Hi, next project: a six-axis painting robot. We sell booth equipment from our catalogue to small coating shops, and they can't find sprayers. The robots made for car plants are too big and too fussy for them. I expect about 300 a year, priced mid-market: cost counts, but not ahead of reliability, and a shop's own mechanic must be able to service it. It has to carry a 5 kg gun with its centre of mass up to 60 mm in front of the tool flange and 40 mm off its axis, and reach 1,256 mm from the turning axis to the wrist centre. At full reach the wrist should sweep at 3 m/s and repeat within ±0.3 mm. The robot should turn 150° each way and fold its wrist back 120° each way. With the wrist straight, the first 400 mm behind the tool flange must pass through a 160 mm opening.

It works in solvent vapour (Zone 1) and gets wiped down with solvent, so nothing may spark or snag. A power cut or a runaway mustn't drop the arm or tear its cables. Keep it under 125 kg so a small shop crane can lift it.

It stands on our pedestal: four M16 holes on 260 × 240 mm, and two 12 mm dowels 248 mm apart, 30 mm behind the front holes. Tools fit ISO 9409-1-31.5-4-M5. Our control cabinet stays outside the booth: three-phase 200 V, 1.5 kW average, with a 37-pole power plug, a 19-pole signal plug and two free intrinsically safe inputs. Dry compressed air comes on an 8 mm hose. We have our own machining, welding, painting and assembly, and the usual outside foundries, moulders, sheet-metal shops, forges, heat treaters and catalogue suppliers.

---

## What 5 kg at full reach asks

Reach is 170 mm from the turning axis to the shoulder, 485 mm to the elbow, and √(585² + 140²) = 601.5 mm to the wrist centre. The flange lies 85 mm further on, and the gun's centre up to 60 mm beyond that. The gun alone therefore loads the shoulder with 50 N × 1.23 m = 62 N m. Estimated link masses bring that to about 195 N m.

At the wrist, the gun's lever is √(145² + 40²) = 150 mm, so 7.5 N m, or about 8 with the head.

| Axis | Load | Motor, total ratio | Reducer rating, N m | Drive rated / peak, N m |
|---|---|---|---|---|
| Turn | acceleration only | 750 W, 120:1 | 265 | 230 / 660 |
| Shoulder | about 195 N m | 1 kW, 115:1 | 268 | 268 / 670 |
| Elbow | about 66 N m | 400 W, 119:1 | 122 | 120 / 244 |
| Roll | 8 N m | 100 W, 80:1 | 10 | 10 / 30 |
| Bend | 8 N m | 100 W, 72:1 | 16 | 10 / 30 |
| Twist | 50 N × 40 mm = 2 N m | 100 W, 25:1 | 3.5 | 3.5 / 8.3 |

The stretched arm holds about 126 J at 185°/s, which is 24 kg m². At 660 N m it reaches that speed in 0.12 s.

## Five choices that fix the layout

| Question | Taken | Alternative, and why it loses |
|---|---|---|
| Sparks in vapour | one closed housing, flushed and held under air pressure | Six flameproof motors: six heavy cases and cable entries to certify |
| Wrist motors | behind the elbow, driving three concentric shafts | On the wrist, one each side: 2 × (38 mm half width + 40 mm motor + 5 mm cover) = 166 mm, and the opening is 160. Wires would also have to cross the roll axis |
| Turn motor | upright above a hollow reducer, beside its axis | On the axis: an 80 mm motor fills the place where the harness must rise |
| Cables over joints | coils round the axes | Straight up the turning axis: ±170° of twist in a 121 mm tube |
| Wrist shape | head on one cheek, with a narrow prow behind it | Full-width body: folded back 120°, the head's collar reaches 49 mm behind and 34 mm beside the bend axis, and strikes it |

## Driving the wrist without wires

A Ø21 tube turns the roll reducer. Inside it a Ø13 tube drives bend, and inside that a Ø6 shaft drives twist. Bend and twist each pass through a bevel pair, a short cross-wise shaft and a toothed belt in the wrist's cheek. Acetal steadies part the inner spans. These three turn at up to about 4,900 rpm, and I estimate whirling at about 10,000.

A fixed Ø30 tube keeps the harness off the shafts. Lip seals separate purge air, grease and the dry belt room.

## Large joints and their screws

Cycloidal reducers carry the first three links on their own bearings. Eight M8 screws hold the lower arm: 8 × 30 kN × 0.15 × 46 mm = 1,660 N m of grip against a 670 N m peak. They need washers. Under the bare heads the aluminium would see 30 kN / 69 mm² = 430 MPa; with washers it sees 220.

## Stops for a runaway

The shoulder meets polyurethane buffers at 122° forward and 65.5° back, and the elbow at 85.2° down and 100.5° up. Each lies just outside the working range. The wrist has no wires to tear and no hard stops.

The turn stop is a Ø20 steel post, met at 171°. It is meant to take 126 J by bending about 5 mm at 27 kN. That load acts 27 mm above its socket: 730 N m, against the 270 N m that the bar carries elastically and about 460 N m fully yielded. It isn't shown to hold, so its thickness and travel must be worked out anew. The post is replaced after a crash.

## Materials and processes at 300 a year

Sand casting gives the curved, closed housings without costly dies. It asks for draft, cores and 3 mm of stock on machined faces. The post's socket in the base and the turret's neck take the stop blows of the first two axes, so both castings are ductile iron. The arms are aluminium, because iron weighs 2.6 times as much and the shoulder would have to hold it.

| Pieces | Material | Process |
|---|---|---|
| Base, turret | ductile iron | sand cast, milled |
| Arms, wrist body, head | A356 | sand cast, milled |
| Six domed covers | A356 | sand cast, 5 mm walls, rims faced |
| Access cover, hatches, jaw cover | 5052-H32 | laser cut, countersunk |
| Cable trays, motor carrier, motor plates | 6061-T6 | laser cut, then machined |
| Wrist flange, pillars, pulleys | 6061-T6 | turned; pulley teeth cut |
| Shaft guard | 6061-T6 | sawn tube |
| Spur gears | 16MnCr5 | hobbed, case-hardened |
| Drive shafts, cable tube, coupling | C45 | turned; shaft seal tracks hardened and ground |
| Seal sleeves | stainless 420 | turned, hardened, ground |
| Tool flange, thrust pieces, eccentrics | stainless 303 | turned |
| Entry and bottom plates, brackets | S235 | laser cut, brackets bent |
| Stop post | S355 | turned |
| Input housing, seal rings | 11SMnPb30 | turned |
| Bearing keeper | spring steel 301 | laser cut |
| Gaskets | FKM | cut from 1 mm sheet, squeezed to 0.8 |
| Steadies | acetal | turned |
| Cable drum | acetal | injection moulded |
| Encoder board | FR4 | etched, assembled |

Motors with brakes and encoders, reducers, bevel gears, belts, bearings, seals, buffers, valves and sockets are bought.

## Cables and air

Six motors with six wires each, plus one earth, fill the 37 poles. The 19-pole plug can't take six complete encoder cables, so a board in the base shares one 5 V supply among them, with a battery for their memory.

The harness coils three turns in the base, nearly two at the shoulder and three at the elbow. In the base, 170° changes a coil of 1,080° by only 16%.

Three 4 mm hoses feed the shoulder motor, the elbow motor and the rear of the forearm, from where a fourth leads to its nose. The air sweeps back through the links to an exhaust valve. The flow switch in that valve and a pressure switch use the two safe inputs.

## Building and servicing it

1. Join turret and turn reducer, set them on the base, and fit the turn motor.
2. Fit the shoulder drive and lower arm, then the elbow drive and upper arm.
3. Build the wrist with its shafts on the bench and slide it into the forearm.
4. Fit the wrist motors, pulleys and belts.
5. Draw in and coil the harness, then close the remaining covers on their gaskets.

Six M5 screws release the wrist, once the rear pulleys are off and the nose's air hose is unplugged at the rear. The battery comes out with the entry plate. A nipple left in the turret's grease inlet would stand out 10.5 mm and catch the cloth, so a sunk M6 plug closes it, as it does every other grease port. The robot comes with a loose M6 nipple, which takes the plug's place for greasing only.

## Check against the brief

| Target | Verdict |
|---|---|
| 5 kg at the given offsets | met for holding: each load in the first table is under its rating, with estimated link masses; torque over a painting cycle to be worked out, life to be tested |
| Reach 1,256 mm | met: 170 + 485 + 601.5 = 1,256.5 mm |
| 3 m/s at the wrist | met by rating: 3.23 rad/s × 1.256 m = 4.1 m/s |
| ±0.3 mm | to be tested; spur backlash alone gives 0.10 mm at the flange |
| Turn 150°, wrist fold 120° | met: 170° and 145° |
| 160 mm opening | met: the front stays within a 134 mm circle |
| Under 125 kg, lifted by a shop crane | weight met: 110 kg; safe lifting missed: it has no lifting eyes, so it hangs in slings, which can slip. It needs screw-in eyes above its centre of mass, in a fixed transport pose to be worked out; they come out before work, and flush plugs fill their holes |
| 200 V, 1.5 kW average | voltage met; draw to be worked out over that cycle and tested, as the motor ratings add up to 2.45 kW |
| Zone 1 | missed so far: in a runaway, head or tool can strike the base or the wrist, and the elbow may meet metal (both below); the rest to be tested and certified |
| Wiped down, nothing to snag | missed in part: turn stop and rear fittings stand out. Smooth guards must cover both; their shape has to be worked out with the plugs and cables in place, clear of the turret's stop lug, arm and exhaust; solvent wiping to be tested. FKM seals and polyurethane buffers swell in ketones and esters: the buyer must name the solvents, and other materials are needed if these are among them |
| Service by the shop's mechanic | to be tested |
| Power cut, runaway | brakes on all six motors; holding and crash to be tested, once the turn stop is settled |
| Pedestal, tool, plugs, air hose | met in size: 18 mm holes on 260 × 240 mm, 12 mm dowel holes 248 mm apart and 30 mm behind the front ones, four M5 on 31.5 mm, 37 and 19 poles, 8 mm fitting; the buyer must confirm the plugs' make and pin layout |
| Mid-market price | not costed; the drum's mould is the one to question |

Weak spots, all still open:

- After a full-speed crash, buffers or post are renewed and the reducer bearings inspected, as they are overloaded. Whether they still hold the arm must be worked out; if not, the stops need more travel.
- The elbow's downward stop is tight. I estimate that the arm rests about 0.1° short of metal contact, so buffer stiffness must be confirmed. The stop must also act earlier, by an angle worked out from that stiffness, which costs some working range.
- Head and tool can hit the base within the joint ranges, and beyond 145° of bend the head hits the wrist's own prow; the controller must prevent both. As it may itself fail and the blow may spark, a separate safety-rated monitor of the joint angles must cut the drives and drop the brakes in time. Whether the cabinet has one, whether the motors' encoders are fit for it and how far the arm runs on are to be settled.
- Thick places in the arm castings may hold voids, so the first ones get sectioned.
- Coil bends depend on how the harness is laid, so each joint is run through its range before closing.

The model below has none of these changes yet. All of them hold up its release.

design.py (build123d, millimetres) builds the pieces and their assembly, and ends with product, the parts list, where each made piece names the folder of its shop programs. Its other words: bodies: what moves as one, the first standing still; joins: how the copies of a body hold; joints: a tree, each at 0 in the pose drawn; stops: copies that meet at the end of a range; couples: gears, screws, belts and cables; order: each copy with the way it comes from, and how far; show: about six seconds of the product at work; stands: false if it is held, hung or bolted down; mounted: what a wall, door or bench holds; yearly: how many are made in a year; spec: the ratings, loads, sizes and flows of such a product; turn: leaves its place by turning; drives: what moves each axis; tools: tool points with their payload; harnesses: wires and cables with their ends, holds and runs, cut to length. Part 1 of 5:

FILE: design.py
"""Six-axis painting robot: 5 kg payload, 1,256 mm reach, closed and air-purged."""

import math
from functools import cache
from typing import NamedTuple

from build123d import *


# Axes. The robot faces -x; its near side is -y.
SHOULDER_X, SHOULDER_Z = -170, 320
ARM_LENGTH = 485
FOREARM_RISE, FOREARM_LENGTH = 140, 585
FLANGE_REACH = 85
SHOULDER_POSE, ELBOW_POSE, ROLL_POSE, BEND_POSE = 33.5, -32, 10, 84

# Castings and covers
STOCK = 3  # on every machined face of a casting
DRAFT, BLEND = 1.5, 3
GASKET_SHEET, GASKET = 1, 0.8  # as cut, and squeezed by a fifth
COVER_WALL = 5
LEAD_IN = 0.5
EDGE_BREAK = 0.4  # is milled round the joint faces of base, turret, lower arm and head, and round the upper arm's ear and lugs; their edges are drawn square
REAMING, REAMER_SHORT = 0.2, 0.6  # a reamer takes so much off the diameter, and stops so far above the drill
PITCH = {2.5: 0.45, 3: 0.5, 4: 0.7, 5: 0.8, 6: 1, 8: 1.25}  # ISO 261 coarse
TAP_DRILL = {2.5: 2.05, 3: 2.5, 4: 3.3, 5: 4.2, 6: 5, 8: 6.8}
CLEARANCE = {2.5: 2.9, 3: 3.4, 4: 4.5, 5: 5.5, 6: 6.6, 8: 9}  # ISO 273 medium
CAP_HEAD = {2.5: (4.5, 2), 3: (5.5, 2.5), 4: (7, 3), 5: (8.5, 4), 6: (10, 5), 8: (13, 6)}  # ISO 4762: head, key
BUTTON_HEAD = {3: (5.7, 1.65, 2), 4: (7.6, 2.2, 2.5)}  # ISO 7380: head, height, key
FLUSH_HEAD, FLUSH_KEY = 2.24, {3: 2, 4: 2.5}  # ISO 10642: head in diameters, key


# Faces, named by the way they look.
def top(z, x=0, y=0):
    return Plane((x, y, z), (1, 0, 0), (0, 0, 1))


def under(z, x=0, y=0):
    return Plane((x, y, z), (1, 0, 0), (0, 0, -1))


def near(y, x=0, z=0):
    return Plane((x, y, z), (1, 0, 0), (0, -1, 0))


def far(y, x=0, z=0):
    return Plane((x, y, z), (-1, 0, 0), (0, 1, 0))


def rear(x, y=0, z=0):
    return Plane((x, y, z), (0, 1, 0), (1, 0, 0))


def front(x, y=0, z=0):
    return Plane((x, y, z), (0, -1, 0), (-1, 0, 0))


# Patterns
def polar(radius, angle):
    return radius * math.cos(math.radians(angle)), radius * math.sin(math.radians(angle))


def ring(circle, count, start=0):
    return tuple(polar(circle / 2, start + 360 * k / count) for k in range(count))


def both_sides(*points):
    return tuple((side * x, y) for x, y in points for side in ((1, -1) if x else (1,)))


def corners(width, height):
    return both_sides((width / 2, height / 2), (width / 2, -height / 2))


def box(x0, x1, y0, y1, radius=0):
    """The rounds (x, y, radius) of a rectangle."""
    return [(x0 + radius, y0 + radius, radius), (x1 - radius, y0 + radius, radius), (x1 - radius, y1 - radius, radius), (x0 + radius, y1 - radius, radius)]


def panel(width, height, radius=0):
    return box(-width / 2, width / 2, -height / 2, height / 2, radius)


def disc(diameter, x=0, y=0):
    return [(x, y, diameter / 2)]


def mirrored(*half):
    """The rounds of an outline that is symmetric about y, from those of its right half, bottom to top."""
    return [*half, *((-x, y, r) for x, y, r in half[::-1] if x)]


def from_below(rounds):
    """The rounds of a plan, as they lie on a face that looks down."""
    return [(x, -y, r) for x, y, r in rounds[::-1]]


def stepped(start, *steps, edge=LEAD_IN, inside=False):
    """A turned line (diameter, z) through steps (diameter, end), with a lead-in on every outer corner and a ramp between two fits."""
    away = 1 if inside else -1
    sizes = [away * math.inf, *(d for d, _ in steps), away * math.inf]
    line = []
    for before, (d, end), after in zip(sizes, steps, sizes[2:]):
        first, last = (min(edge, max(away * (other - d), 0) / 4) for other in (before, after))
        line += [(before, start), (d, start + edge)] if 0 < first < 0.01 else [(d + 2 * away * first, start), (d, start + first)]
        line += [(d, end - edge), (after, end)] if 0 < last < 0.01 else [(d, end - last), (d + 2 * away * last, end)]
        start = end
    return list(dict.fromkeys(line))


# Machined features
class Holes(NamedTuple):
    """Drilled from a face; tapped, reamed, countersunk, or with a counterbore that rises above the face."""
    face: Plane
    points: tuple
    d: float
    depth: float
    thread: float = 0
    thread_depth: float = 0
    seat: float = 0
    rise: float = 0
    reamed: bool = False
    sink: float = 0


class Bore(NamedTuple):
    """A round pocket in a face; a fit has a lead-in."""
    face: Plane
    d: float
    depth: float
    fit: bool = True
    rise: float = 0


class Pocket(NamedTuple):
    """All within an outline is milled away, from the height rise down to the face; a spigot may stay."""
    face: Plane
    rounds: list
    rise: float = 2 * STOCK
    spigot: float = 0
    spigot_height: float = 0


class Screws(NamedTuple):
    """ISO 4762 cap screws or ISO 7380 button screws whose heads bear on a face, or ISO 10642 screws that lie flush with it."""
    name: str
    face: Plane
    points: tuple
    size: float
    length: float
    flush: bool = False
    button: bool = False

    def on(self, plane):
        return self._replace(face=Plane(plane.location * self.face.location))

    def holes(self, depth, sunk=0):
        return Holes(self.face, self.points, CLEARANCE[self.size], depth, seat=CAP_HEAD[self.size][0] + 1 if sunk else 0, rise=sunk, sink=round(FLUSH_HEAD * self.size, 2) * self.flush)

    def threads(self, grip):
        return tapped(self.face.offset(-grip), self.points, self.size, math.ceil(self.length - grip + 2 * PITCH[self.size]))

    def over_gasket(self, face):
        """The threads in a face on which the cover lies with its gasket."""
        return self.on(face.offset(GASKET)).threads(self.face.origin.Z + GASKET)

    def through(self, grip, thickness):
        return tapped(self.face.offset(-grip), self.points, self.size, thickness + 2 * PITCH[self.size])


class Cover(NamedTuple):
    """A cast cover: its outline at the joint, the way each screw's flute opens, and how much it widens."""
    rounds: list
    height: float
    edge: float
    screws: Screws
    flutes: tuple
    flare: float = 0


def tapped(face, points, size, depth):
    return Holes(face, points, TAP_DRILL[size], depth + 2 * PITCH[size], size, depth)


def grease_port(face, depth, size=6, thread=10):
    """A passage from the outside to a grease room, tapped for its plug."""
    return Holes(face, ((0, 0),), TAP_DRILL[size], depth, size, thread)


def zero_mark(face):
    """One of two dimples that line up across a joint at its zero. They find the motor's turn, and the encoder the angle within it."""
    return Holes(face, ((0, 0),), 2, 1.5)


def on_rim(diameter, angle, y, x=0, z=0):
    """The face that touches a drum about y, at an angle up from the front."""
    return Plane(Pos(x, y, z) * Rot(0, angle, 0) * front(-diameter / 2).location)


def numbered(name, count):
    return [f"{name}-{k + 1}" for k in range(count)]


# Servo motors, 200 V, with 24 V brake and absolute encoder
class Motor(NamedTuple):
    watts: int
    square: float
    pilot: float
    circle: float
    screw: float
    flange: float
    lengths: tuple  # to the ends of stator, brake and encoder
    shaft: float
    shaft_length: float
    collar: float  # length of the seal track, 4 thicker than the shaft
    sockets: tuple  # of the socket block: middle across, width, height, mouths behind the flange, the way the block lies from them
    grams: tuple  # stator, rotor, brake, encoder
    supply: tuple  # rated amps, wire, plug


TURN_MOTOR = Motor(750, 80, 70, 90, 6, 8, (70, 100, 125), 16, 35, 10, (0, 34, 13, 55, -1), (1500, 650, 700, 150), (4.4, "AWG18", "Mini-Fit 2x3"))
SHOULDER_MOTOR = Motor(1000, 80, 70, 90, 6, 8, (83, 113, 138), 16, 35, 10, (0, 34, 13, 68, 1), (1850, 800, 700, 150), (5.7, "AWG18", "Mini-Fit 2x3"))
ELBOW_MOTOR = Motor(400, 60, 50, 70, 4, 7, (62, 86, 114), 14, 30, 8, (0, 26, 10, 47, -1), (800, 300, 400, 100), (2.8, "AWG20", "Micro-Fit 2x3"))
WRIST_MOTOR = Motor(100, 40, 30, 46, 4, 6, (56, 82, 101), 8, 30, 3, (-5, 24, 9, 34, -1), (300, 100, 200, 50), (0.9, "AWG24", "Micro-Fit 2x3"))
KEY, KEY_DEPTH = 5, 2.3  # DIN 6885 A, 5 x 5
HUB_KEY, HUB_KEY_LENGTH = 2, 6  # DIN 6885 A, 2 x 2 x 6, in every hub of the wrist's drives
DOWEL = 6  # ISO 2338
DOWEL_LENGTH = 16
# Where a pilot or a dowel centres a piece, a diamond pin clocks it: its two lands bear across the line between them, and give 0.06 each way along it
DIAMOND_HEAD, DIAMOND_LAND, DIAMOND_FLANK = 8.5, 1, 30
DIAMOND_SHANK = DOWEL + 0.016  # n6 at its upper limit, pressed into a reamed H7 hole
SLEEVE_WALL, SLEEVE_GRIP = 2, 0.08  # hardened seal tracks, pressed onto the aluminium arms

# Base
BASE_TOP, BASE_CHAMFER = 158, 15
BASE_PLAN = [(0, 0, 140), (146, -82, 20), (146, 82, 20)]
BASE_BOW, BASE_BOW_TOP = [(-36, 0, 116), (-126, -68, 9), (-60, -68, 9), (-60, 68, 9), (-126, 68, 9)], 126
FOOT = 20
FRONT_FOOT = [(-134, -130, 8), (-36, -130, 8), (-36, -60, 8), (-96, -60, 8), (-134, -104, 8)]
REAR_FEET = box(40, 162, -138, 138, 8)
FOOT_RELIEF = Pocket(under(5), box(-34, 38, -150, 150, 7), 5)
BASE_WALL, BASE_FLOOR = 11, 22
SHELF_UNDER, SHELF_TOP = 98, 114
WELL, BASE_MOUTH = 192, 168
ANCHOR_HOLES = Holes(under(0, 10), corners(260, 240), 18, FOOT + 1)  # for M16
ANCHOR_SEATS = Holes(top(FOOT - 2, 10), ANCHOR_HOLES.points, ANCHOR_HOLES.d, 0, seat=28, rise=STOCK)
ANCHOR_DOWELS = Holes(under(0, -90), ((0, 124), (0, -124)), 12, FOOT + 1, reamed=True)
BOTTOM_FACE, BOTTOM_PLATE, BOTTOM_THICK = under(9), 200, 3
BOTTOM_SCREWS = Screws("Bottom plate screw", top(BOTTOM_THICK), ring(185, 8, 22.5), 4, 10)
ENTRY_FACE, ENTRY_PLATE, ENTRY_WINDOW, ENTRY_THICK = rear(168, 0, 72), panel(140, 112, 8), panel(106, 78, 8), 10
ENTRY_SCREWS = Screws("Entry plate screw", top(ENTRY_THICK), both_sides((61, 47), (61, -47), (0, 47), (0, -47)), 5, 20)
CHEEK_ANGLE, CHEEK_PANEL, CHEEK_TOP = -73.5, box(130, 141, -10, 114, 4), 138
CHEEK_FACE = Plane(Rot(0, 0, CHEEK_ANGLE) * rear(BASE_PLAN[0][2] + 1, 74).location)
CHEEK_HOLES = tapped(CHEEK_FACE, ((0, 32), (0, 58), (0, 84)), 6, 11)  # for the outer earth lead and a hose clamp
BASE_FIXTURE_HOLES = Holes(under(SHELF_UNDER - STOCK), ((0, 78), (0, -78)), TAP_DRILL[6], 28, 6, 10)  # hold it on the mill, and are then plugged for good
BASE_GREASE_PORT = grease_port(Plane(Rot(0, 0, 100) * rear(BASE_PLAN[0][2] - 2, 0, 127).location), 46)  # outlet of axis 1
# The stop of axis 1 is met at 171 degrees. Its pad takes a slow overrun. At full speed and reach (126 J) the mild steel post bends 5 mm at 27 kN
# and is renewed; the turret's lug then bears 125 MPa.
STOP_CIRCLE, STOP_PAD, STOP_SHANK, STOP_DEPTH, STOP_RISE = 132, (15.5, 26, 14), 20, 28, 20
STOP_LUG, STOP_LUG_TOP = [(-STOP_CIRCLE - 2, 0, 7), (-90, 0, 18.5)], 206
STOP_POST = stepped(-STOP_DEPTH, (STOP_SHANK - 0.04, STOP_RISE), (16, STOP_RISE + STOP_PAD[2]))  # the pad is stretched 3% onto its neck

# Axis 1: hollow cycloidal reducer, spur stage and cable tube
TURN_RATIO = 36.57
TURRET_UNDER = BASE_TOP + 1
TURN_CARRIER, TURN_CASE, TURN_PILOT, TURN_FLANGE = 140, 182, 150, 24
TURN_SEAL, TUBE_SEAL, TURN_SHAFT_SEAL = (TURN_CASE, 200, 10), (35, 45, 5), (32, 42, 7)  # shaft, bore, width
TURN_CARRIER_SCREWS = Screws("Turn carrier screw", under(SHELF_UNDER), ring(112, 8, 22.5), 8, 30)
TURN_CASE_SCREWS = Screws("Turn case screw", under(TURRET_UNDER - TURN_FLANGE), ring(166, 12, 15), 6, 35)
TURN_DOWEL = ((56, 0),)
MODULE, GEAR_TEETH, PINION_TEETH, BACKLASH = 1, 92, 28, 0.06
GEAR_Z, GEAR_WIDTH, GEAR_BORE, GEAR_ROOF = 178, 10, 44, 190
GEAR_SCREWS = Screws("Centre gear screw", top(GEAR_WIDTH - 4.5), ring(58, 6), 4, 10)
PINION_X = MODULE * (GEAR_TEETH + PINION_TEETH) / 2
# The seal is pressed into the turret first. The pinion's teeth pass its lip, which then runs on the ground hub; the end washer, in sealant, shuts bore and keyway.
PINION_WIDTH, PINION_NECK, PINION_NECK_END, PINION_LENGTH = 11, 25, 21, 31
PINION_PROUD = 0.5  # past the shaft's end, so that the washer clamps the pinion against the shaft's collar
PINION_SEAT = TURN_MOTOR.shaft_length - TURN_MOTOR.collar + PINION_PROUD
PINION_WASHER, TURN_SEAL_DEPTH = (4.3, 24, 3), 12.5
DECK = 213
TURN_MOTOR_FACE = top(DECK, PINION_X)
TURN_MOTOR_SCREWS = Screws("Turn motor screw", TURN_MOTOR_FACE.offset(TURN_MOTOR.flange), ring(TURN_MOTOR.circle, 4, 45), 6, 16)
PINION_Z = DECK - TURN_MOTOR.collar - PINION_SEAT
PINION_SCREW = Screws("Pinion screw", under(PINION_Z - PINION_WASHER[2], PINION_X), ((0, 0),), 4, 12, button=True)
# Tube and drum turn with the turret, so the harness isn't twisted in them: it leaves by the drum's window and winds and unwinds round its core
TUBE_FLANGE, TUBE_FLANGE_THICK, TUBE_BORE, TUBE_END = 56, 4, 30, 77
TUBE_FACE = under(GEAR_ROOF + 4)
TUBE_SEAT, TUBE_LENGTH = TUBE_FACE.origin.Z + TUBE_FLANGE_THICK, TUBE_FACE.origin.Z - TUBE_END
CABLE_TUBE = (stepped(-TUBE_FLANGE_THICK, (TUBE_FLANGE - 0.04, 0), (TUBE_SEAL[0] - 0.04, TUBE_LENGTH)),
              stepped(-TUBE_FLANGE_THICK, (TUBE_BORE, TUBE_LENGTH), edge=1, inside=True))
TUBE_SCREWS = Screws("Cable tube screw", top(0), ring(47, 3), 3, 10)
SPOOL, SPOOL_WALL, SPOOL_DRAFT, SPOOL_FOOT, SPOOL_TOP = 62, 3, 3, 10, SHELF_UNDER - 3
SPOOL_FILLET, SPOOL_ROUND, SPOOL_ROOT = 0.5 * SPOOL_WALL, 1.5 * SPOOL_WALL, 1.2  # inside and outside of each corner, and the root of the collar
BOWL, BOWL_FLOOR, BOWL_TOP = 140, 114, 45
BOWL_LINE = [(BOWL_FLOOR, SPOOL_FOOT), (BOWL, BOWL_TOP - 2), (BOWL, BOWL_TOP)]
SPOOL_WINDOW, SPOOL_WINDOW_ANGLE = mirrored((19, -1, 0), (10, 21, 8)), 250
SPOOL_SCREWS = Screws("Cable drum screw", rear(20.4, 0, TUBE_END), ((0, 8),), 4, 5, button=True)
SPOOL_HOLES = SPOOL_SCREWS.holes(4, sunk=BOWL / 2)
COIL_RADIUS = 41

# Turret
TURRET, TURRET_RIM, TURRET_WALL = 232, 284, 7
TURRET_FRONT, TURRET_FAR, TURRET_LEDGE = -76, 72, 192
DRUM, DRUM_NEAR, DRUM_INNER = 180, -96, -36
DRUM_ROOM = 142
TURRET_FIXTURE_HOLES = Holes(top(DECK - 5), ((-42, 42), (0, -60)), TAP_DRILL[6], 42, 6, 10)  # as in the base
# The inlet of axis 1, plugged between greasings: grease goes from a nipple down a rib of the wall and across to the gears; both drillings are plugged
NIPPLE_ANGLE, GREASE_RIB = -33, 103
NIPPLE_PORT = grease_port(Plane(Rot(0, 0, NIPPLE_ANGLE) * rear(114.1, 0, 268).location), 12.8, thread=12)
TURRET_GREASE_PORT = grease_port(Plane(Rot(0, 0, NIPPLE_ANGLE) * rear(115.5, 0, 188).location), 67)
GREASE_DROP = grease_port(top(TURRET_RIM, *polar(GREASE_RIB, NIPPLE_ANGLE)), TURRET_RIM - TURRET_GREASE_PORT.face.origin.Z - 1, 8, 12)
BASE_MARK = zero_mark(top(BASE_TOP - 1, 0, TURRET / 2 + 3))
TURRET_MARKS = zero_mark(far(TURRET / 2, 0, TURRET_UNDER + 4)), zero_mark(on_rim(DRUM - 1, 0, DRUM_INNER - 5, SHOULDER_X, SHOULDER_Z))
NECK = [(-170, 256, 25), (-70, 217, 25), (-45, 256, 25)]
LID_PLAN = [(0, 0, 113.5), (79, 52, 19), (-57, 52, 19), (-57, -76, 19)]
LID_CROWN = [(0, 0, 111), (77.5, 50, 19), (27, 50, 19), (27, -88, 19)]
LID_LEDGE = 18
LID = Cover(LID_PLAN, 61, 14, Screws("Lid screw", top(7), (polar(106, -45), polar(106, -82), polar(106, -122), (-50, 64), (22, 64), polar(106, 32)), 5, 16), (-45, -82, -122, 90, 90, 32), 12)
LID_BEVEL = top(LID.height, 31.5).rotated((0, -22.5, 0))  # clears the lower arm while the rear buffer gives
SHOULDER_COVER = Cover(disc(176), 100, 22, Screws("Shoulder cover screw", top(9), ring(158, 6), 6, 20), range(0, 360, 60))
HOOD, HOOD_HEIGHT = box(-26, 26, 40, 96, 12), 84

# Axis 2: cycloidal reducer and cable bridge
SHOULDER_RATIO = 115
SHOULDER_FACE = far(DRUM_INNER, SHOULDER_X, SHOULDER_Z)
SHOULDER_MOTOR_FACE = near(DRUM_INNER - 14, SHOULDER_X, SHOULDER_Z)


class Reducer(NamedTuple):
    case: float
    case_length: float
    pilot: float
    output: float
    length: float
    case_screws: Screws
    output_screws: Screws
    dowel: tuple


WASHER = 1.6  # ISO 7089, 300 HV: the output screws then press the aluminium with 220 MPa
SHOULDER_WASHER, ELBOW_WASHER = (8.4, 16, WASHER), (6.4, 12, WASHER)
SHOULDER_REDUCER = Reducer(140, 50, 116, 112, 62, Screws("Shoulder case screw", top(50), ring(127, 12, 15), 6, 60),
                           Screws("Shoulder output screw", top(76 + WASHER), ring(92, 8, 22.5), 8, 25), ((46, 0),))
SHOULDER_MOTOR_SCREWS = Screws("Shoulder motor screw", SHOULDER_MOTOR_FACE.offset(SHOULDER_MOTOR.flange), ring(SHOULDER_MOTOR.circle, 4, 45), 6, 16)
SHOULDER_SEAL, SHOULDER_SHAFT_SEAL, BRIDGE_SEAL = (140, 160, 8), (20, 30, 6), (130, 144, 7)  # shaft, bore, width
SHOULDER_SLEEVE = BRIDGE_SEAL[0], 11
# A lug at the end of the hub's rib lands on a buffer on the turret's thick front wall, 2 degrees past the forward limit, with 60 x 18 of face at 71 from the axis.
# The stretched arm with 5 kg, falling from level with its brake released and no friction (125 J), presses it in by 10 with 25 kN; the wall then bears 120 MPa at its root.
SHOULDER_STOP, STOP_RIB, STOP_RIB_SIDE = 122, 204, 10
BUFFER, BUFFER_THICK, BUFFER_FOOT, BUFFER_Y, BUFFER_Z = panel(88, 20, 3), 25, 6, 8, 248
BUFFER_FACE = front(TURRET_FRONT - (TURRET_RIM + STOCK - BUFFER_Z) * math.tan(math.radians(1)), BUFFER_Y, BUFFER_Z).rotated((0, 1, 0))  # on the drafted wall
BUFFER_SCREWS = Screws("Buffer screw", top(BUFFER_FOOT), both_sides((37, 0)), 5, 14)
HAMMER_FACE, HAMMER_WIDTH = BUFFER_FACE.origin.X - BUFFER_THICK - SHOULDER_X, 60
HAMMER = [(HAMMER_FACE - 4, -80, 4), (HAMMER_FACE - 4, -54, 4), (34, -77, 4), (45, -92, 4)]  # the lug, as it lies on the buffer
# Half a degree past the backward limit, a milled heel at the root of the beam lands on a second buffer. It stands right over the turret's front wall,
# on a solid seat in the lid's rim, and its two screws go through that seat into the wall.
SHOULDER_REAR_STOP, THIN_BUFFER, THIN_BUFFER_FOOT, LID_SEAT = 65.5, 15, 3, 4
REAR_BUFFER_SEAT = top(LID_SEAT, -65, 3).rotated((0, 0, 90))
REAR_BUFFER_FACE = REAR_BUFFER_SEAT.offset(TURRET_RIM + GASKET)
REAR_BUFFER_SCREWS = Screws("Rear buffer screw", top(THIN_BUFFER_FOOT), BUFFER_SCREWS.points, 5, 16)
REAR_BUFFER_POINTS = [tuple(REAR_BUFFER_SEAT.from_local_coords(point))[:2] for point in REAR_BUFFER_SCREWS.points]
LID_NOTCH, LID_GASKET_PAD = box(-90, -48, -45, 51, 6), box(-90, -59, -45, 51, 3)
HEEL_FACE, HEEL_NEAR, HEEL_FAR = REAR_BUFFER_FACE.origin.Z + THIN_BUFFER - SHOULDER_Z, -31, 43
HEEL = box(80, 117, HEEL_FACE - STOCK, 5, 3)  # as it lies on the buffer
HEEL_BACKING = [(70, -25, 0), (165, 15, 0), (70, 15, 0)]  # fills the beam's corner behind it
HEEL_CUT = box(86.5, 130, HEEL_FACE - 25, HEEL_FACE, 10.5)
BRIDGE_LENGTH, BRIDGE_SLOPE, TRAY = 165, 30, 10
BRIDGE_FACE = Plane(far(TURRET_FAR, SHOULDER_X, SHOULDER_Z).location * Rot(0, 0, BRIDGE_SLOPE - 90))
BRIDGE = Cover([(0, -BRIDGE_LENGTH, 40), (0, 0, 88)], 26, 16,
               Screws("Bridge cover screw", top(6), both_sides(polar(81, 60), polar(81, 0), (53, -96), (0, -198)), 4, 16), (60, 120, 0, 180, -17, 197, -90))
BRIDGE_PANEL, BRIDGE_PANEL_RISE = [(0, 5 - BRIDGE_LENGTH, 20), (0, 0, 60)], 5
BRIDGE_PORT, BRIDGE_PORT_SEAT = 40, 72
BRIDGE_TRAY_SCREWS = Screws("Bridge tray screw", top(TRAY - 4, 0, -BRIDGE_LENGTH), ring(56, 4, 45), 6, 16)
BRIDGE_DOWELS = both_sides((28, -BRIDGE_LENGTH))

# Lower arm: z runs from the shoulder to the elbow
ARM_WALL = 6
BEAM, BEAM_SIDE, BEAM_EDGE = mirrored((53, 0, 0), (46, ARM_LENGTH, 0)), 46, 12
HUB_NEAR, HUB_FAR = DRUM_INNER + 2, TURRET_FAR - 2
RELIEF = [(-70, -20, 0), (70, -20, 0), (70, 137, 0), (-70, 100, 0)]
HUB_SEAT = DRUM_INNER + SHOULDER_REDUCER.length
HUB_FLOOR = HUB_SEAT + 14
HUB_BELL, HUB_MOUTH = 152, 118
RIDGE = box(-27, 27, 0, 128, 22)
KNUCKLE, KNUCKLE_FAR, LOBE_NEAR = 128, 84, -70
KEYHOLE = mirrored((0, -76, 35), (47, -64, -12), (0, 0, KNUCKLE / 2))
LOBE_BOSS = box(-33, 33, -111, -68, 18)
PORT, PORT_DROP = 22, 90
ARM_PAD_FACE = BEAM_SIDE + 4
PADS, PAD = (160, 348), panel(70, 18, 8)
ACCESS_FACE, ACCESS_COVER, ACCESS_WINDOW, ACCESS_THICK = far(ARM_PAD_FACE, 0, 255), panel(80, 130, 6), panel(52, 104, 10), 6
BEAM_SADDLES = far(-35, 0, 222), far(-35, 0, 288)
# Grease goes into the room on the motor side of the shoulder's and the elbow's reducer, through gears and main bearing, and out beside the output
INLET_ANGLE, INLET_RADIUS = 150, 46
SHOULDER_INLET = grease_port(on_rim(DRUM - 1, INLET_ANGLE, DRUM_INNER - 8.5, SHOULDER_X, SHOULDER_Z), DRUM / 2 - INLET_RADIUS)
SHOULDER_INLET_MOUTH = Holes(SHOULDER_FACE.offset(-4.5), (polar(INLET_RADIUS, INLET_ANGLE),), 6, 5)
SHOULDER_OUTLET = grease_port(on_rim(DRUM, -55, 17), 19)
ARM_MARKS = zero_mark(on_rim(DRUM - 1, 0, HUB_NEAR + 4)), zero_mark(on_rim(KNUCKLE, 180, 4, 0, ARM_LENGTH))
ACCESS_SCREWS = Screws("Access cover screw", top(ACCESS_THICK), both_sides((33, 56), (33, 0), (33, -56)), 4, 14, True)

# Axis 3: cycloidal reducer
ELBOW_RATIO = 119
ELBOW_SEAT = 26
ELBOW_FACE, ELBOW_MOTOR_FACE = near(ELBOW_SEAT, 0, ARM_LENGTH), far(ELBOW_SEAT + 12, 0, ARM_LENGTH)
ELBOW_REDUCER = Reducer(110, 40, 90, 88, 52, Screws("Elbow case screw", top(40), ring(100, 12, 15), 5, 50),
                        Screws("Elbow output screw", top(63 + WASHER), ring(66, 8, 22.5), 6, 20), ((33, 0),))
ELBOW_MOTOR_SCREWS = Screws("Elbow motor screw", ELBOW_MOTOR_FACE.offset(ELBOW_MOTOR.flange), ring(ELBOW_MOTOR.circle, 4, 45), 4, 14)
ELBOW_SEAL, ELBOW_SHAFT_SEAL, ELBOW_TRAY_SEAL = (110, 120, 6), (18, 26, 4), (90, 102, 6)  # shaft, bore, width
ELBOW_SLEEVE = ELBOW_TRAY_SEAL[0], 9
ELBOW_INLET_MOUTH = Bore(near(ELBOW_SEAT + 4.5, 38, ARM_LENGTH), 10, 4.5, False)
ELBOW_INLET = grease_port(on_rim(KNUCKLE - 1, 180, ELBOW_SEAT + 6.2, 0, ARM_LENGTH), KNUCKLE / 2 - ELBOW_INLET_MOUTH.face.origin.X)

# Just past each limit of the elbow, a milled lug on the upper arm's ear lands squarely on a buffer.
# The two buffers are let into the beam's corners under the ear, where the blow falls close to the reducer's main bearing.
ELBOW_BUFFER_ANGLE, ELBOW_BUFFER_RADIUS, ELBOW_BUFFER = 145.5, 83, panel(44, 20, 3)
ELBOW_BUFFER_SCREWS = Screws("Elbow buffer screw", top(THIN_BUFFER_FOOT), both_sides((13, 0)), 4, 10, button=True)
LUG_FRONT, LUG_CUT = [(91, 0, STOCK), (56, 7, STOCK)], box(64, 108, 0, 21, 8.5)
LUG_TIP, LUG_TIP_CUT = 92.4, box(-12, 12, 0, 21, 8.5)  # the face ends in a chamfer
SEAT_WALL, LUG_WIDTH, LUG_PLAY = 14, BEAM_SIDE + 1, 2


class Stop(NamedTuple):
    """A stop of the elbow, at an angle of the joint."""
    angle: float
    buffer: str
    thickness: float
    lug_root: float

    @property
    def side(self):
        return 1 if self.angle > 0 else -1

    @property
    def in_beam(self):
        """The lower arm's parting, with x from the elbow's axis along the buffer's top."""
        return near(0, 0, ARM_LENGTH).rotated((0, self.side * ELBOW_BUFFER_ANGLE - 90, 0))

    @property
    def in_ear(self):
        """The upper arm's parting, with x along the lug's face."""
        return near(0).rotated((0, self.side * ELBOW_BUFFER_ANGLE - 90 - self.angle, 0))

    @property
    def seat(self):
        """The face on which the buffer stands."""
        face = (far if self.side > 0 else near)(-self.side * self.thickness, ELBOW_BUFFER_RADIUS, BEAM_SIDE / 2)
        return Plane(self.in_beam.location * face.location * Rot(0, 0, 90))

    def handed(self, rounds):
        """An outline that is drawn with y toward the seat, for either plane."""
        return [(x, -self.side * y, r) for x, y, r in rounds[::-self.side]]


# The downward buffer is the stiffer, as the wrist then lies close to the lower arm's hub.
DOWN_STOP, UP_STOP = ELBOW_STOPS = Stop(-85.2, "Elbow down buffer", 9, 55), Stop(100.5, "Elbow up buffer", THIN_BUFFER, 36)

# Elbow covers
ELBOW_TRAY = 10
ELBOW_PORT_SEAT = box(-30, 30, -108, -71, 15)
ELBOW_TRAY_FACE = near(LOBE_NEAR, 0, ARM_LENGTH)
ELBOW_TRAY_SCREWS = Screws("Elbow tray screw", top(ELBOW_TRAY - 4), both_sides((21, -80)), 6, 16)
ELBOW_TRAY_DOWELS = both_sides((24, -PORT_DROP))
ELBOW_COVER = Cover(KEYHOLE, 23, 16, Screws("Elbow cover screw", top(6), both_sides((0, 57), (33, -47), (19, -97)), 4, 14), (90, -35, 215, -48, 228))
MOTOR_COVER = Cover([(x, y, r - 2) for x, y, r in KEYHOLE], 74, 12,
                    Screws("Elbow motor cover screw", top(6), both_sides(polar(56, 45), (35, -47), (0, -103)), 4, 14), (45, 135, -35, 215, -90))
MOTOR_COVER_TIERS = (108, 48), (76, 74)

# Upper arm: origin on the elbow axis, x runs back along the forearm
LINE = FOREARM_RISE
NOSE, TAIL = 150 - FOREARM_LENGTH, 25
HOUSING_SIDE, HOUSING_EDGE = 68, 13
HOUSING_TOP = [(6, LINE + 51, 16), (-108, LINE + 51, 16), (-108, LINE + 13, 16)]
HOUSING_NEAR = [(0, 0, KNUCKLE / 2), (30, 68, -8), *HOUSING_TOP, (-58, 48, -10)]
HOUSING_FAR = [(6, LINE - 51, 16), *HOUSING_TOP, (-50, LINE - 51, 16)]
TUBE, TUBE_SIDE, TUBE_EDGE = box(NOSE + 30, -40, LINE - 53, LINE + 39), 43, 20
GEAR_BOX, GEAR_BOX_SIDE = box(NOSE + 4, -335, LINE - 51, LINE + 26, 12), 49
HUMP = [(NOSE + 6, LINE - 15, 0), (-320, LINE - 15, 0), (-354, LINE + 24, 33), (NOSE + 6, LINE + 57, 0)]
HUMP_PORT = tapped(top(LINE + 48, -402, -29.3).rotated((45, 0, 0)), ((0, 0),), 6, 10)  # plugged; a gauge goes here for the purge test
TOP_RIB = [(-175, LINE + 10, 0), (-110, LINE + 10, 0), (-110, LINE + 68, 0), (-175, LINE + 34, 0)]
KEEL = box(-112, -40, LINE - 65, LINE - 20, 8)
NAME_PANEL = box(-326, -140, LINE - 24, LINE + 16, 5)
COLLAR, COLLAR_LENGTH, TAIL_COLLAR = 118, 16, 138
EAR_INNER, EAR_FLOOR, EAR_MOUTH, JACK_BOSS = -2, -37, 80, 24
EAR_FACING = KNUCKLE + 8  # clears the lower arm's cast knuckle and its lobe
EAR_JACK = Holes(far(-ELBOW_SEAT - 5), ((0, 0),), TAP_DRILL[8], 15, 8, 12)  # a screw in it presses the arm off the reducer
ELBOW_OUTLET = grease_port(on_rim(KNUCKLE, 10, -17.5), 12)  # behind the seal and past the end of the reducer's case
EAR_MARK = zero_mark(on_rim(KNUCKLE, 180, EAR_INNER - 4))
EAR_CHANNEL = [(0, 0, 52), (30, 68, -16), (2, 100, 10), (-32, 100, 10), (-58, 48, -18)]
HATCH_X, HATCH_Z, HATCH, HATCH_PORT, HATCH_THICK = -400, LINE - 18, panel(34, 34, 4), 18, 2.5
HATCH_FACES = near(-GEAR_BOX_SIDE - 2, HATCH_X, HATCH_Z), far(GEAR_BOX_SIDE + 2, HATCH_X, HATCH_Z)
HATCH_SCREWS = Screws("Hatch screw", top(HATCH_THICK), corners(24, 24), 3, 8, True)
TAIL_FACE, TAIL_WINDOW = rear(TAIL, 0, LINE), 123
REAR_COVER = Cover(disc(TAIL_COLLAR + 2), 100, 9, Screws("Rear cover screw", top(6), ring(129, 6, 30), 4, 14), range(30, 360, 60), 12)
REAR_RELIEF = Bore(under(REAR_COVER.height - COVER_WALL), 44, 1.5, False)  # keeps the cored crown off the twist pulley
REAR_BEVEL = near(-57, 0, REAR_COVER.height).rotated((-15, 0, 0))  # clears the lower arm while the elbow's buffer gives

# Wrist motor belts, HTD 3M
BELT_PITCH, BELT_WIDTH, BELT_BACK, PITCH_LINE = 3, 6, 1.2, 0.38
PULLEY_WIDTH, PULLEY_RIM, GROOVE, GROOVE_DEPTH = 7.5, 1, 2, 1.25
PULLEY_HUB, PULLEY_NEST = 28, (14, 4.5)  # the bend tube's bearing seat reaches into the twist pulley


class Pulley(NamedTuple):
    """Its rim ends at PULLEY_RIM and its teeth at PULLEY_WIDTH."""
    teeth: int
    bore: float
    key: float = 3.75
    screw: float = 4  # None on the bend reducer's input, with which the pulley is bonded and exchanged
    start: float = 0
    end: float = PULLEY_WIDTH
    nested: bool = False


MOTOR_PULLEY, ROLL_PULLEY, BEND_PULLEY = Pulley(36, 8), Pulley(36, 20, 9.5, 5.5, end=13), Pulley(36, 12, 4.4)
TWIST_PULLEY = Pulley(36, 6, -0.25, -1.5, -4, nested=True)
LAY_PULLEY, HEAD_PULLEY, CROSS_PULLEY = Pulley(24, 8), Pulley(26, 16, screw=None), Pulley(18, 6)
MOTOR_RADIUS, MOTOR_ANGLES = 37.5, (60, 180, 300)
PILLAR, PILLAR_ROUND, PILLAR_POINTS = 51, 20, ring(100, 3)  # aluminium plates, carrier and pillars lead the motors' heat into the arm, at about 1 W/K
CARRIER_FACE, CARRIER, MOTOR_PLATE = TAIL_FACE.offset(PILLAR), 10, 4
CARRIER_SCREWS = Screws("Carrier screw", top(CARRIER), PILLAR_POINTS, 5, 70)
NOZZLE_FACE = under(0, *polar(30, 120))
SLOT_POINTS, SLOT_TRAVEL = ((-4, 27), (-4, -27)), 2
WRIST_MOTOR_SCREWS = Screws("Wrist motor screw", under(-WRIST_MOTOR.flange), ring(WRIST_MOTOR.circle, 2, 45), 4, 10)
SLOT_SCREWS = Screws("Motor plate screw", top(MOTOR_PLATE), SLOT_POINTS, 4, 12)
MOTOR_SEATS = [Plane(Rot(0, 0, angle) * Pos(MOTOR_RADIUS, 0, CARRIER)) for angle in MOTOR_ANGLES]

# Wrist: origin at the wrist centre, x runs back along axis 4, z along axis 5
ROLL_RATIO, BEND_RATIO, TWIST_RATIO = 80, 100, 50
WRIST_BACK, WRIST_JOINT = 135, NOSE + FOREARM_LENGTH
PROW_START, PROW_STEP = 41, 9
PROW = [(1.5, 17), (5, 24), (8.7, 30), (14, 35), (20.5, 38.5), (27, 41), (32, 42.7), (35, 43.7), (36.7, 44.3), (37.5, 44.7), (38, 44.9), (38.2, 45)]  # half width, height
PROW_END = PROW_START + PROW_STEP * (len(PROW) - 1)
JAW_TOP, JAW_SEAT, JAW_CHEEK, JAW_PARTING, JAW_UNDER = -27.5, -29, -29.5, -31.5, -53
JAW_PLAN = [(0, 1, 37), (0, -1, 37), (PROW_END, -40, 0), (PROW_END, 40, 0)]
JAW_SOLE = [(-6, 18, 12), (-6, -18, 12), (PROW_END, -26, 0), (PROW_END, 26, 0)]
JAW_COVER, JAW_COVER_THICK = [(-8, 17, 12), (-8, -17, 12), (127, -19, 6), (127, 19, 6)], 2.5
JAW_SCREWS = Screws("Jaw cover screw", top(JAW_COVER_THICK), tuple((x, side * y) for x, y in ((-13, 15), (12.5, 21.5), (66, 21), (96, 20.5), (126, 19)) for side in (1, -1)), 3, 8, True)
JAW_ROOF, JAW_POCKET = -36, 31  # a belt passes between wall and pulley rim
BEND_LAY_X, TWIST_LAY_X = 107, 74
BELT_ROOM = [(0, 0, JAW_POCKET / 2), (BEND_LAY_X, 0, JAW_POCKET / 2)]
BEND_BELT_Z, TWIST_BELT_Z = JAW_ROOF - 9, JAW_ROOF - 17
# Each jaw belt goes on with 2 mm of slack. An idler on an eccentric then presses on its back, and gives or takes 0.7 mm of its length
BEND_IDLER, TWIST_IDLER, ECCENTRICITY = (31.5, 11.7), (48.5, 11.6), 1.5
IDLER_PIVOTS = [(x + ECCENTRICITY, y) for x, y in (TWIST_IDLER, BEND_IDLER)]
IDLER_ROOM = [*((x, y, 10.5) for x, y in IDLER_PIVOTS), *((x, 0, 10.5) for x, _ in IDLER_PIVOTS[::-1])]
ECCENTRIC_COLLAR, ECCENTRIC_LENGTH, IDLER_SPACER = 2.2, 7.5, (3.2, 7, BEND_BELT_Z - TWIST_BELT_Z)
IDLER_FACES = [under(JAW_ROOF - drop, x, y) for (x, y), drop in ((BEND_IDLER, 0), (TWIST_IDLER, IDLER_SPACER[2]))]
IDLER_SCREWS = [Screws(f"{axis} idler screw", top(ECCENTRIC_LENGTH), ((ECCENTRICITY, 0),), 3, length, button=True) for axis, length in (("Bend", 12), ("Twist", 20))]
WRIST_GREASE_PORTS = [grease_port(face, 16) for face in (near(-37, 112, -12), far(37, 112, -12))]  # the gear room is half filled
WRIST_MARK, FLANGE_MARK = zero_mark(top(PROW[-1][1], WRIST_BACK - 4)), zero_mark(far(COLLAR / 2, 0, WRIST_JOINT - 2.5))
KEEPER_FACE, KEEPER, KEEPER_THICK = under(JAW_ROOF, (BEND_LAY_X + TWIST_LAY_X) / 2), panel(17, 7, 1), 0.8
KEEPER_SCREW = Screws("Keeper screw", top(KEEPER_THICK), ((0, 0),), 3, 6)
ROLL_OUTPUT, ROLL_CASE, ROLL_SEAT, ROLL_PILOT, WRIST_PILOT = 70, 54, 175, 36, 84
ROLL_SEAL = ROLL_OUTPUT, 80, 5
GUARD, GUARD_WALL, GUARD_SEAT = 30, 1, 3  # a fixed tube keeps the wires off the drive shafts
O_RING, O_RING_GROOVE = 1.5, (WRIST_PILOT + 4, 1.15)  # on the wrist's pilot
ROLL_OUTPUT_SCREWS = Screws("Roll output screw", top(WRIST_BACK + 15), ring(63, 8, 22.5), 3, 25)
ROLL_CASE_SCREWS = Screws("Roll case screw", top(ROLL_SEAT + 6), ring(44, 8), 3, 12)
WRIST_SCREWS = Screws("Wrist screw", under(WRIST_JOINT - 7), ring(108, 8, 157.5)[:6], 5, 16)  # only the six that a key reaches past the jaw; they also clock the flange
WRIST_FLANGE = ([(92, WRIST_BACK + 1), (COLLAR, WRIST_JOINT - 6), *stepped(0, (COLLAR, WRIST_JOINT), (WRIST_PILOT - 0.04, 155), (77, 159), (62, ROLL_SEAT + 6))[2:]],
                stepped(WRIST_BACK + 1, (ROLL_SEAL[1], 141), (72, 155), (ROLL_CASE, ROLL_SEAT), (GUARD + 0.2, ROLL_SEAT + 6), inside=True))
BEND_OUTPUT, BEND_CASE, BEND_LENGTH = 80, 59, 18.5  # the flat size 17 unit, SHD-17, whose wave generator the robot carries
WAVE, WAVE_START, WAVE_END = 41, JAW_SEAT + 1.5, JAW_SEAT + 7.5
HEAD, HEAD_TOP, HEAD_SEAT, HEAD_SPIGOT = BEND_OUTPUT + 2, 19, JAW_SEAT + BEND_LENGTH, 2
BARREL, BARREL_COLLAR, BARREL_END = 42, 50, 64
BEND_PILOT, TWIST_PILOT, TWIST_PILOT_START, TWIST_OUTPUT = 44, 34, 44, 28
BEND_CASE_SCREWS = Screws("Bend case screw", under(JAW_SEAT - 11), tuple(polar(26, side * a) for a in (45, 75, 105) for side in (1, -1)), 3, 16)
HEAD_SCREWS = Screws("Head screw", top(HEAD_TOP - 5), ring(74, 8, 22.5), 3, 30)
HEAD_GREASE_PORTS = grease_port(top(HEAD_TOP), 12), grease_port(far(HEAD / 2), 32)
HEAD_MARKS = zero_mark(top(HEAD_TOP, HEAD / 2 - 8)), zero_mark(near(-BARREL_COLLAR / 2, 4 - BARREL_END))  # the first points at the edge of the prow
TWIST_CASE_SCREWS = Screws("Twist case screw", top(BARREL_END + 5), ring(43, 8, 22.5), 2.5, 10)
TOOL_SEAT = FLANGE_REACH - 10
# ISO 9409-1-31.5-4-M5
TOOL_FLANGE = stepped(TOOL_SEAT - 1.5, (40, FLANGE_REACH)), stepped(TOOL_SEAT - 1.5, (TWIST_OUTPUT, TOOL_SEAT), (6, FLANGE_REACH - 7), (20, FLANGE_REACH), edge=0.3, inside=True)
TOOL_HOLES = tapped(top(FLANGE_REACH), ring(31.5, 4, 45), 5, 7)
TOOL_PIN = Holes(top(FLANGE_REACH), (polar(31.5 / 2, 90),), 5, 7, reamed=True)
TOOL_SCREWS = Screws("Tool flange screw", top(FLANGE_REACH - 7), ring(13, 4), 3, 8)
TOOL_DOWEL, TOOL_DOWEL_SIZE, TOOL_MARK = (polar(7, 45),), (3, 8), zero_mark(rear(20, 0, TOOL_SEAT + 1))

# Bearings (bore, outside, width), bevel gears and the three concentric shafts
BEARING_6704, BEARING_6701, BEARING_16001, BEARING_3800, BEARING_676 = (20, 27, 4), (12, 18, 4), (12, 28, 7), (10, 19, 7), (6, 10, 3)
BEARING_684, BEARING_686, BEARING_688, BEARING_6803 = (4, 9, 4), (6, 13, 5), (8, 16, 5), (17, 26, 5)
# Lips toward the purge air on bend tube and twist shaft; lips toward the grease on the four shafts that enter the dry belt room
BEND_TUBE_SEAL, SMALL_SEAL, LAY_SEAL, INPUT_SEAL = (13, 19, 3), (6, 10, 2), (10, 14, 3), (17, 23, 3)
SEAL_RING, TRACK = 4, 0.05  # width of the rings that carry a seal and hold a bearing; a hardened track is ground so much under size
PRESS, SLIDE, SLIP = 0.01, 0.01, 0.02  # one ring of each bearing is pressed (k5, N7) and the other slides (g6, G6); play of a hub or of a bonded ring
SHIM = 1  # a pack behind every bevel gear, made up for 0.03 to 0.06 of backlash, which is read at the pulleys


class Bevel(NamedTuple):
    teeth: int
    mate: int
    bore: float
    hub: float
    back: float  # from the apex


BEVEL_MODULE, BEVEL_FACE = 0.8, 3.7
MITRE, BEVEL_PINION = Bevel(20, 20, 6, 13, 16), Bevel(20, 30, 6, 13, 20)
BEVEL_WHEEL, TWIST_WHEEL = Bevel(30, 20, 12, 17, 18), Bevel(30, 20, 6, 17, 21)
BELT_X = [FOREARM_LENGTH + TAIL + PILLAR + CARRIER + MOTOR_PLATE + 2 + 8 * k for k in range(3)]
PULLEY_X = [x + PULLEY_WIDTH for x in BELT_X]
ROLL_END, BEND_END, TWIST_END = PULLEY_X[0], PULLEY_X[1] + PULLEY_NEST[1], PULLEY_X[2] - TWIST_PULLEY.start
ROLL_START, BEND_START, TWIST_START = ROLL_SEAT + 12, BEND_LAY_X + 7, TWIST_LAY_X - 9
# The twist shaft runs on past its pinion into a bearing in the prow, so that its wheel meshes between two bearings 48 apart
PROW_SEAT = Holes(rear(TWIST_START + BEARING_684[2] + 0.5), ((0, 0),), BEARING_684[1], 6, reamed=True)

WHEEL_BEARING_X, TAIL_BEARING_X = BEND_LAY_X + BEVEL_WHEEL.back + SHIM, BEND_END - SMALL_SEAL[2] - 0.5 - BEARING_676[2]
WHEEL_BEARING_END = WHEEL_BEARING_X + BEARING_16001[2]
GUARD_START, CARRIER_BEARING_X = ROLL_SEAT, FOREARM_LENGTH + TAIL + PILLAR + GUARD_SEAT
FLOAT = 0.5  # one ring of each rear bearing slides, and stands clear of any shoulder
# Greased acetal steadies, pressed on the inner shafts, part their spans. Top speeds are 4,800, 4,900 and 2,100 rpm; the three whirl together at about 10,000.
SHAFT_STEADY, TUBE_STEADY = (5.9, 8.8, 12), (12.9, 15.8, 12)
SHAFT_STEADY_X, TUBE_STEADY_X = (305, 500), 405
ROLL_TUBE = (stepped(ROLL_START, (20 - SLIP, ROLL_START + 14), (21, CARRIER_BEARING_X), (20 + PRESS, CARRIER_BEARING_X + 5), (20 - SLIP, ROLL_END), edge=0.3),
             stepped(ROLL_START, (16, ROLL_END - 4 - FLOAT), (BEARING_6701[1] + SLIDE, ROLL_END), edge=0.3, inside=True))
BEND_TUBE = (stepped(BEND_START, (12 - SLIP, WHEEL_BEARING_X - 0.5), (12 + PRESS, WHEEL_BEARING_END), (13 - TRACK, WHEEL_BEARING_END + 6), (13, ROLL_END - 4),
                     (12 + PRESS, ROLL_END + 0.3), (12 - SLIP, BEND_END), edge=0.3),
             stepped(BEND_START, (BEARING_676[1] - PRESS, BEND_START + 3), (9, TAIL_BEARING_X), (BEARING_676[1] - PRESS, BEND_END), edge=0.2, inside=True))
TWIST_SHAFT = (stepped(TWIST_START, (BEARING_684[0] + PRESS / 2, TWIST_START + BEARING_684[2]), (6 - SLIDE, TWIST_END), edge=0.3),)
ROLL_COUPLING = stepped(ROLL_START - 11, (26, ROLL_START + 13)), stepped(ROLL_START - 11, (20, ROLL_START + 13), edge=0.3, inside=True)
SLEEVE_LENGTH = BEND_START - TWIST_LAY_X - TWIST_WHEEL.back - SHIM
THRUST_SLEEVE = [(7.1, 0), (8, 1), (8, SLEEVE_LENGTH)], [(6.1, 0), (6.1, SLEEVE_LENGTH)]
LAY_BEARING_Z = JAW_ROOF + SEAL_RING
LAY_BEARING_TOP = LAY_BEARING_Z + BEARING_3800[2]
LAY_TOP = (10 - TRACK, LAY_BEARING_Z - 0.3), (10 + PRESS, LAY_BEARING_TOP), (12, -BEVEL_PINION.back - SHIM), (6, -10)
BEND_LAY = (stepped(BEND_BELT_Z, (8 - SLIP, BEND_BELT_Z + PULLEY_WIDTH), *LAY_TOP, edge=0.3),)
TWIST_LAY = (stepped(TWIST_BELT_Z, (8 - SLIP, TWIST_BELT_Z + PULLEY_WIDTH), (9, JAW_ROOF - 1.5), *LAY_TOP, edge=0.3),)
RING_WIDTH, CROSS_PULLEY_TOP = 1.5, TWIST_BELT_Z + PULLEY_RIM + PULLEY_WIDTH
THRUST_RING = [(7.1, 0), (7.1, RING_WIDTH)], [(6.1, 0), (6.1, RING_WIDTH)]
CROSS_BEARINGS = CROSS_PULLEY_TOP + RING_WIDTH, -MITRE.back - SHIM - 3 - BEARING_686[2]
CROSS_SHAFT = (stepped(TWIST_BELT_Z + PULLEY_RIM, (6 - SLIDE, CROSS_BEARINGS[1] + BEARING_686[2]), (7, -MITRE.back - SHIM), (6, -7), edge=0.3),)
# The bend input runs in a bearing on each side of its wave generator: one in a housing that the reducer clamps in the jaw, one in the head.
# With 50 N on each belt the lower takes 180 N and the cross shaft's lower 73 N; at a third of top speed both last over 20,000 hours.
INPUT_BEARINGS = JAW_ROOF + INPUT_SEAL[2], HEAD_SEAT - BEARING_6803[2]
INPUT_FLANGE, INPUT_FLANGE_THICK, INPUT_NOSE, HEAD_BOSS = 46, 3, 29, 34
INPUT_HOUSING = (stepped(JAW_ROOF, (INPUT_NOSE, JAW_SEAT - INPUT_FLANGE_THICK), (INPUT_FLANGE - SLIP, JAW_SEAT), edge=0.3),
                 stepped(JAW_ROOF, (INPUT_SEAL[1], INPUT_BEARINGS[0]), (BEARING_6803[1] + SLIDE, JAW_SEAT), edge=0.3, inside=True))
LAY_SEAL_RING, TUBE_SEAL_RING = ((stepped(0, (outside, SEAL_RING), edge=0.3), stepped(0, (seal[1], SEAL_RING), edge=0.3, inside=True))
                                 for outside, seal in ((BEARING_3800[1] - SLIP, LAY_SEAL), (BEARING_16001[1] - SLIP, BEND_TUBE_SEAL)))
ECCENTRIC = stepped(0, (10, ECCENTRIC_COLLAR), (BEARING_688[0] + PRESS / 2, ECCENTRIC_LENGTH), edge=0.3)
ECCENTRIC_HOLES = IDLER_SCREWS[0].holes(ECCENTRIC_LENGTH + 1), Holes(top(ECCENTRIC_LENGTH), ((-2.3, 0),), 1.5, 3)  # a pin in the second turns it
BEVEL_SCREW, BEVEL_KEY, COUPLING_KEY = 3, 4, 6  # from the gear's back, and from the shaft's end
SHAFT_KEYS = {"roll tube": (ROLL_START + COUPLING_KEY, PULLEY_X[0] - ROLL_PULLEY.key),
              "bend tube": (BEND_LAY_X + BEVEL_WHEEL.back - BEVEL_KEY, PULLEY_X[1] - BEND_PULLEY.key),
              "twist shaft": (TWIST_LAY_X + TWIST_WHEEL.back - BEVEL_KEY, PULLEY_X[2] - TWIST_PULLEY.key),
              "bend lay shaft": (BEND_BELT_Z + LAY_PULLEY.key, BEVEL_KEY - BEVEL_PINION.back),
              "twist lay shaft": (TWIST_BELT_Z + LAY_PULLEY.key, BEVEL_KEY - BEVEL_PINION.back),
              "cross shaft": (CROSS_PULLEY_TOP - CROSS_PULLEY.key, BEVEL_KEY - MITRE.back)}

# Entry plate, encoder board and harness holds
POWER_SOCKET, SIGNAL_SOCKET = (-26, 13), (32, 20)
POWER_SOCKET_SIZE, SIGNAL_SOCKET_SIZE = (36, 46), (22, 30)  # body, flange
SOCKET_SEAT, SOCKET_BACK, FITTING_THREAD = ENTRY_THICK + GASKET, 17, 8
INLET_THREAD, BRANCH_LENGTH, BRANCH_PORTS = 4.8, 18, ring(8, 3, 90)  # inlet and branch share one tapped hole
POWER_SOCKET_SCREWS = Screws("Power socket screw", top(SOCKET_SEAT + 3, *POWER_SOCKET), corners(37, 37), 3, 8)
SIGNAL_SOCKET_SCREWS = Screws("Signal socket screw", top(SOCKET_SEAT + 3, *SIGNAL_SOCKET), corners(23, 23), 3, 8)
AIR_INLET, EXHAUST, PRESSURE_PORT, SAFETY_PORT = (10, -3), (-42, -24), (42, -8), (42, -28)  # M10 x 1
MONITOR_SOCKET = 8, 9  # M8 x 1 to IEC 61076-2-104, on the pressure switch and on the exhaust valve
JET_THREAD, JET_BARB = 3, (10, 0, 9)  # a tee stands in a blind hole beside a motor, across from the cable passage, and blows into the top of its cover
SHOULDER_JET, ELBOW_JET = (tapped(Plane(place), ((0, 0),), 3, JET_THREAD + 1) for place in (SHOULDER_MOTOR_FACE.location * Pos(0, 47), ELBOW_MOTOR_FACE.location * Pos(0, 36)))
NOSE_JET_ANGLE, NOZZLE_BARBS = 112.5, ((2.6, 0, 12), (-2.6, 0, 12))
NOSE_JET = tapped(top(ROLL_SEAT + 6, *polar(26, NOSE_JET_ANGLE)).rotated((0, 0, NOSE_JET_ANGLE - 90)), ((0, 0),), 3, JET_THREAD + 1)  # blows across the back of the wrist flange, into the hump
EARTH_WASHER = 4.3, 8, 0.8  # serrated; the seat under it is bare metal, masked for painting
EARTH_SCREW = Screws("Earth screw", top(EARTH_WASHER[2]), ((0, 0),), 4, 6)
PLATE_EARTH, BASE_EARTH, TURRET_EARTH, HUB_EARTH, EAR_EARTH = under(0, 7, 30), under(SHELF_UNDER, 40), top(DECK, 8, 26), far(HUB_FLOOR, -4, 6), near(EAR_FLOOR, -21, 0)
SHEET = 3
BRACKET_WIDTH, BRACKET_LENGTH, BRACKET_LEG, BRACKET_Z = 68, 97, 21, 36
BRACKET_SCREWS = Screws("Board bracket screw", front(-SHEET, 0, 15), both_sides((20, 0)), 4, 8)
BOARD, BOARD_X, BOARD_THICK, BOARD_HOLE, SPACER = (66, 58), -62, 1.6, 3.2, 5
BOARD_SCREWS = Screws("Board screw", top(BOARD_THICK), corners(58, 50), 3, 6)
POST_WIDTH, POST_FOOT, POST_HEIGHT, POST_X = 16, 40, 34, -9
POST_SCREWS = Screws("Harness post screw", top(SHEET), ((-20, 0), (-33, 0)), 4, 10)
SADDLE = (16, 14, 7)
SADDLE_SCREW, SADDLE_THREAD = Screws("Tie mount screw", top(2), ((0, 0),), 4, 8, button=True), 7.2
BRIDGE_SADDLE, ELBOW_SADDLE = top(TRAY, 0, -108), top(ELBOW_TRAY, 6, -62).rotated((0, 0, -25))
BASE_SADDLE, SADDLE_DROP = under(SHELF_UNDER - STOCK, *polar(73, 120)).rotated((0, 0, -7)), 12  # a standoff keeps the coil below the heads of the carrier screws
CRADLE, CRADLE_HEIGHT, CRADLE_OFFSET = box(-6, 18, -6, 6, 3), 10, 12  # lies between two output screws, and holds a coil's end above their heads
HUB_SADDLE, EAR_SADDLE = far(HUB_FLOOR, 30).rotated((0, 180, 0)), near(EAR_FLOOR, 19.5)
BATTERY, BATTERY_X, CLIP_FOOT = (14.5, 50), -18, 2  # IEC ER14505
BATTERY_SCREW = Screws("Battery clip screw", top(SHEET + CLIP_FOOT, BATTERY_X), ((0, 0),), 3, 5)
TIE_SLOT = (5, 3)


# Outlines and drafted bodies
def tangents(rounds):
    """The straights that join rounds (x, y, radius), taken anticlockwise; a negative radius is a hollow."""
    lines = []
    for (ax, ay, ar), (bx, by, br) in zip(rounds, [*rounds[1:], rounds[0]]):
        angle = math.atan2(by - ay, bx - ax) - math.acos((ar - br) / math.hypot(bx - ax, by - ay))
        out = Vector(math.cos(angle), math.sin(angle))
        lines.append((Vector(ax, ay) + out * ar, Vector(bx, by) + out * br))
    return lines


def outline(rounds, grow=0):
    """A sketch of rounds joined by their tangents, as a belt would lie on them."""
    rounds = [(x, y, r + grow) for x, y, r in rounds]
    with BuildSketch() as sketch:
        if len(rounds) == 1:
            with Locations(rounds[0][:2]):
                Circle(rounds[0][2])
        else:
            lines = tangents(rounds)
            with BuildLine():
                for (start, end), (following, _) in zip(lines, [*lines[1:], lines[0]]):
                    Line(start, end)
                    if (following - end).length > 1e-6:
                        TangentArc(end, following, tangent=end - start)
            make_face()
    return sketch.sketch


def mound(rounds, face, height, edge=0, wall=0, draft=DRAFT):
    """A drafted body on a face, with a rounded top edge; with a wall, the room inside it."""
    with BuildPart() as body:
        extrude(outline(rounds, -wall), height - wall, taper=draft)
        if edge > wall:
            fillet(body.edges().group_by(Axis.Z)[-1], edge - wall)
    return body.part.moved(face.location)


def slab(rounds, near_side, far_side, edge=0, wall=0, parting=0):
    """A side outline (x, z), drawn with draft to both sides of the parting."""
    with BuildPart() as body:
        add(mound(rounds, near(parting), parting - near_side, edge, wall))
        add(mound(rounds, near(-parting), far_side - parting, edge, wall).mirror(Plane.XZ))
    return body.part


def turned(outside, inside=None, face=Plane.XY):
    """The body between two turned lines, about the normal of a face."""
    inside = inside or [(0, outside[0][1]), (0, outside[-1][1])]
    with BuildPart() as body:
        with BuildSketch(Plane.XZ):
            Polygon(*((d / 2, z) for d, z in outside + inside[::-1]), align=None)
        revolve(axis=Axis.Z)
    return body.part if face is Plane.XY else body.part.moved(face.location)


def rod(face, diameter, length):
    return turned([(diameter, 0), (diameter, length)], face=face)


def drill_point(d):
    return d / 2 / math.tan(math.radians(70))
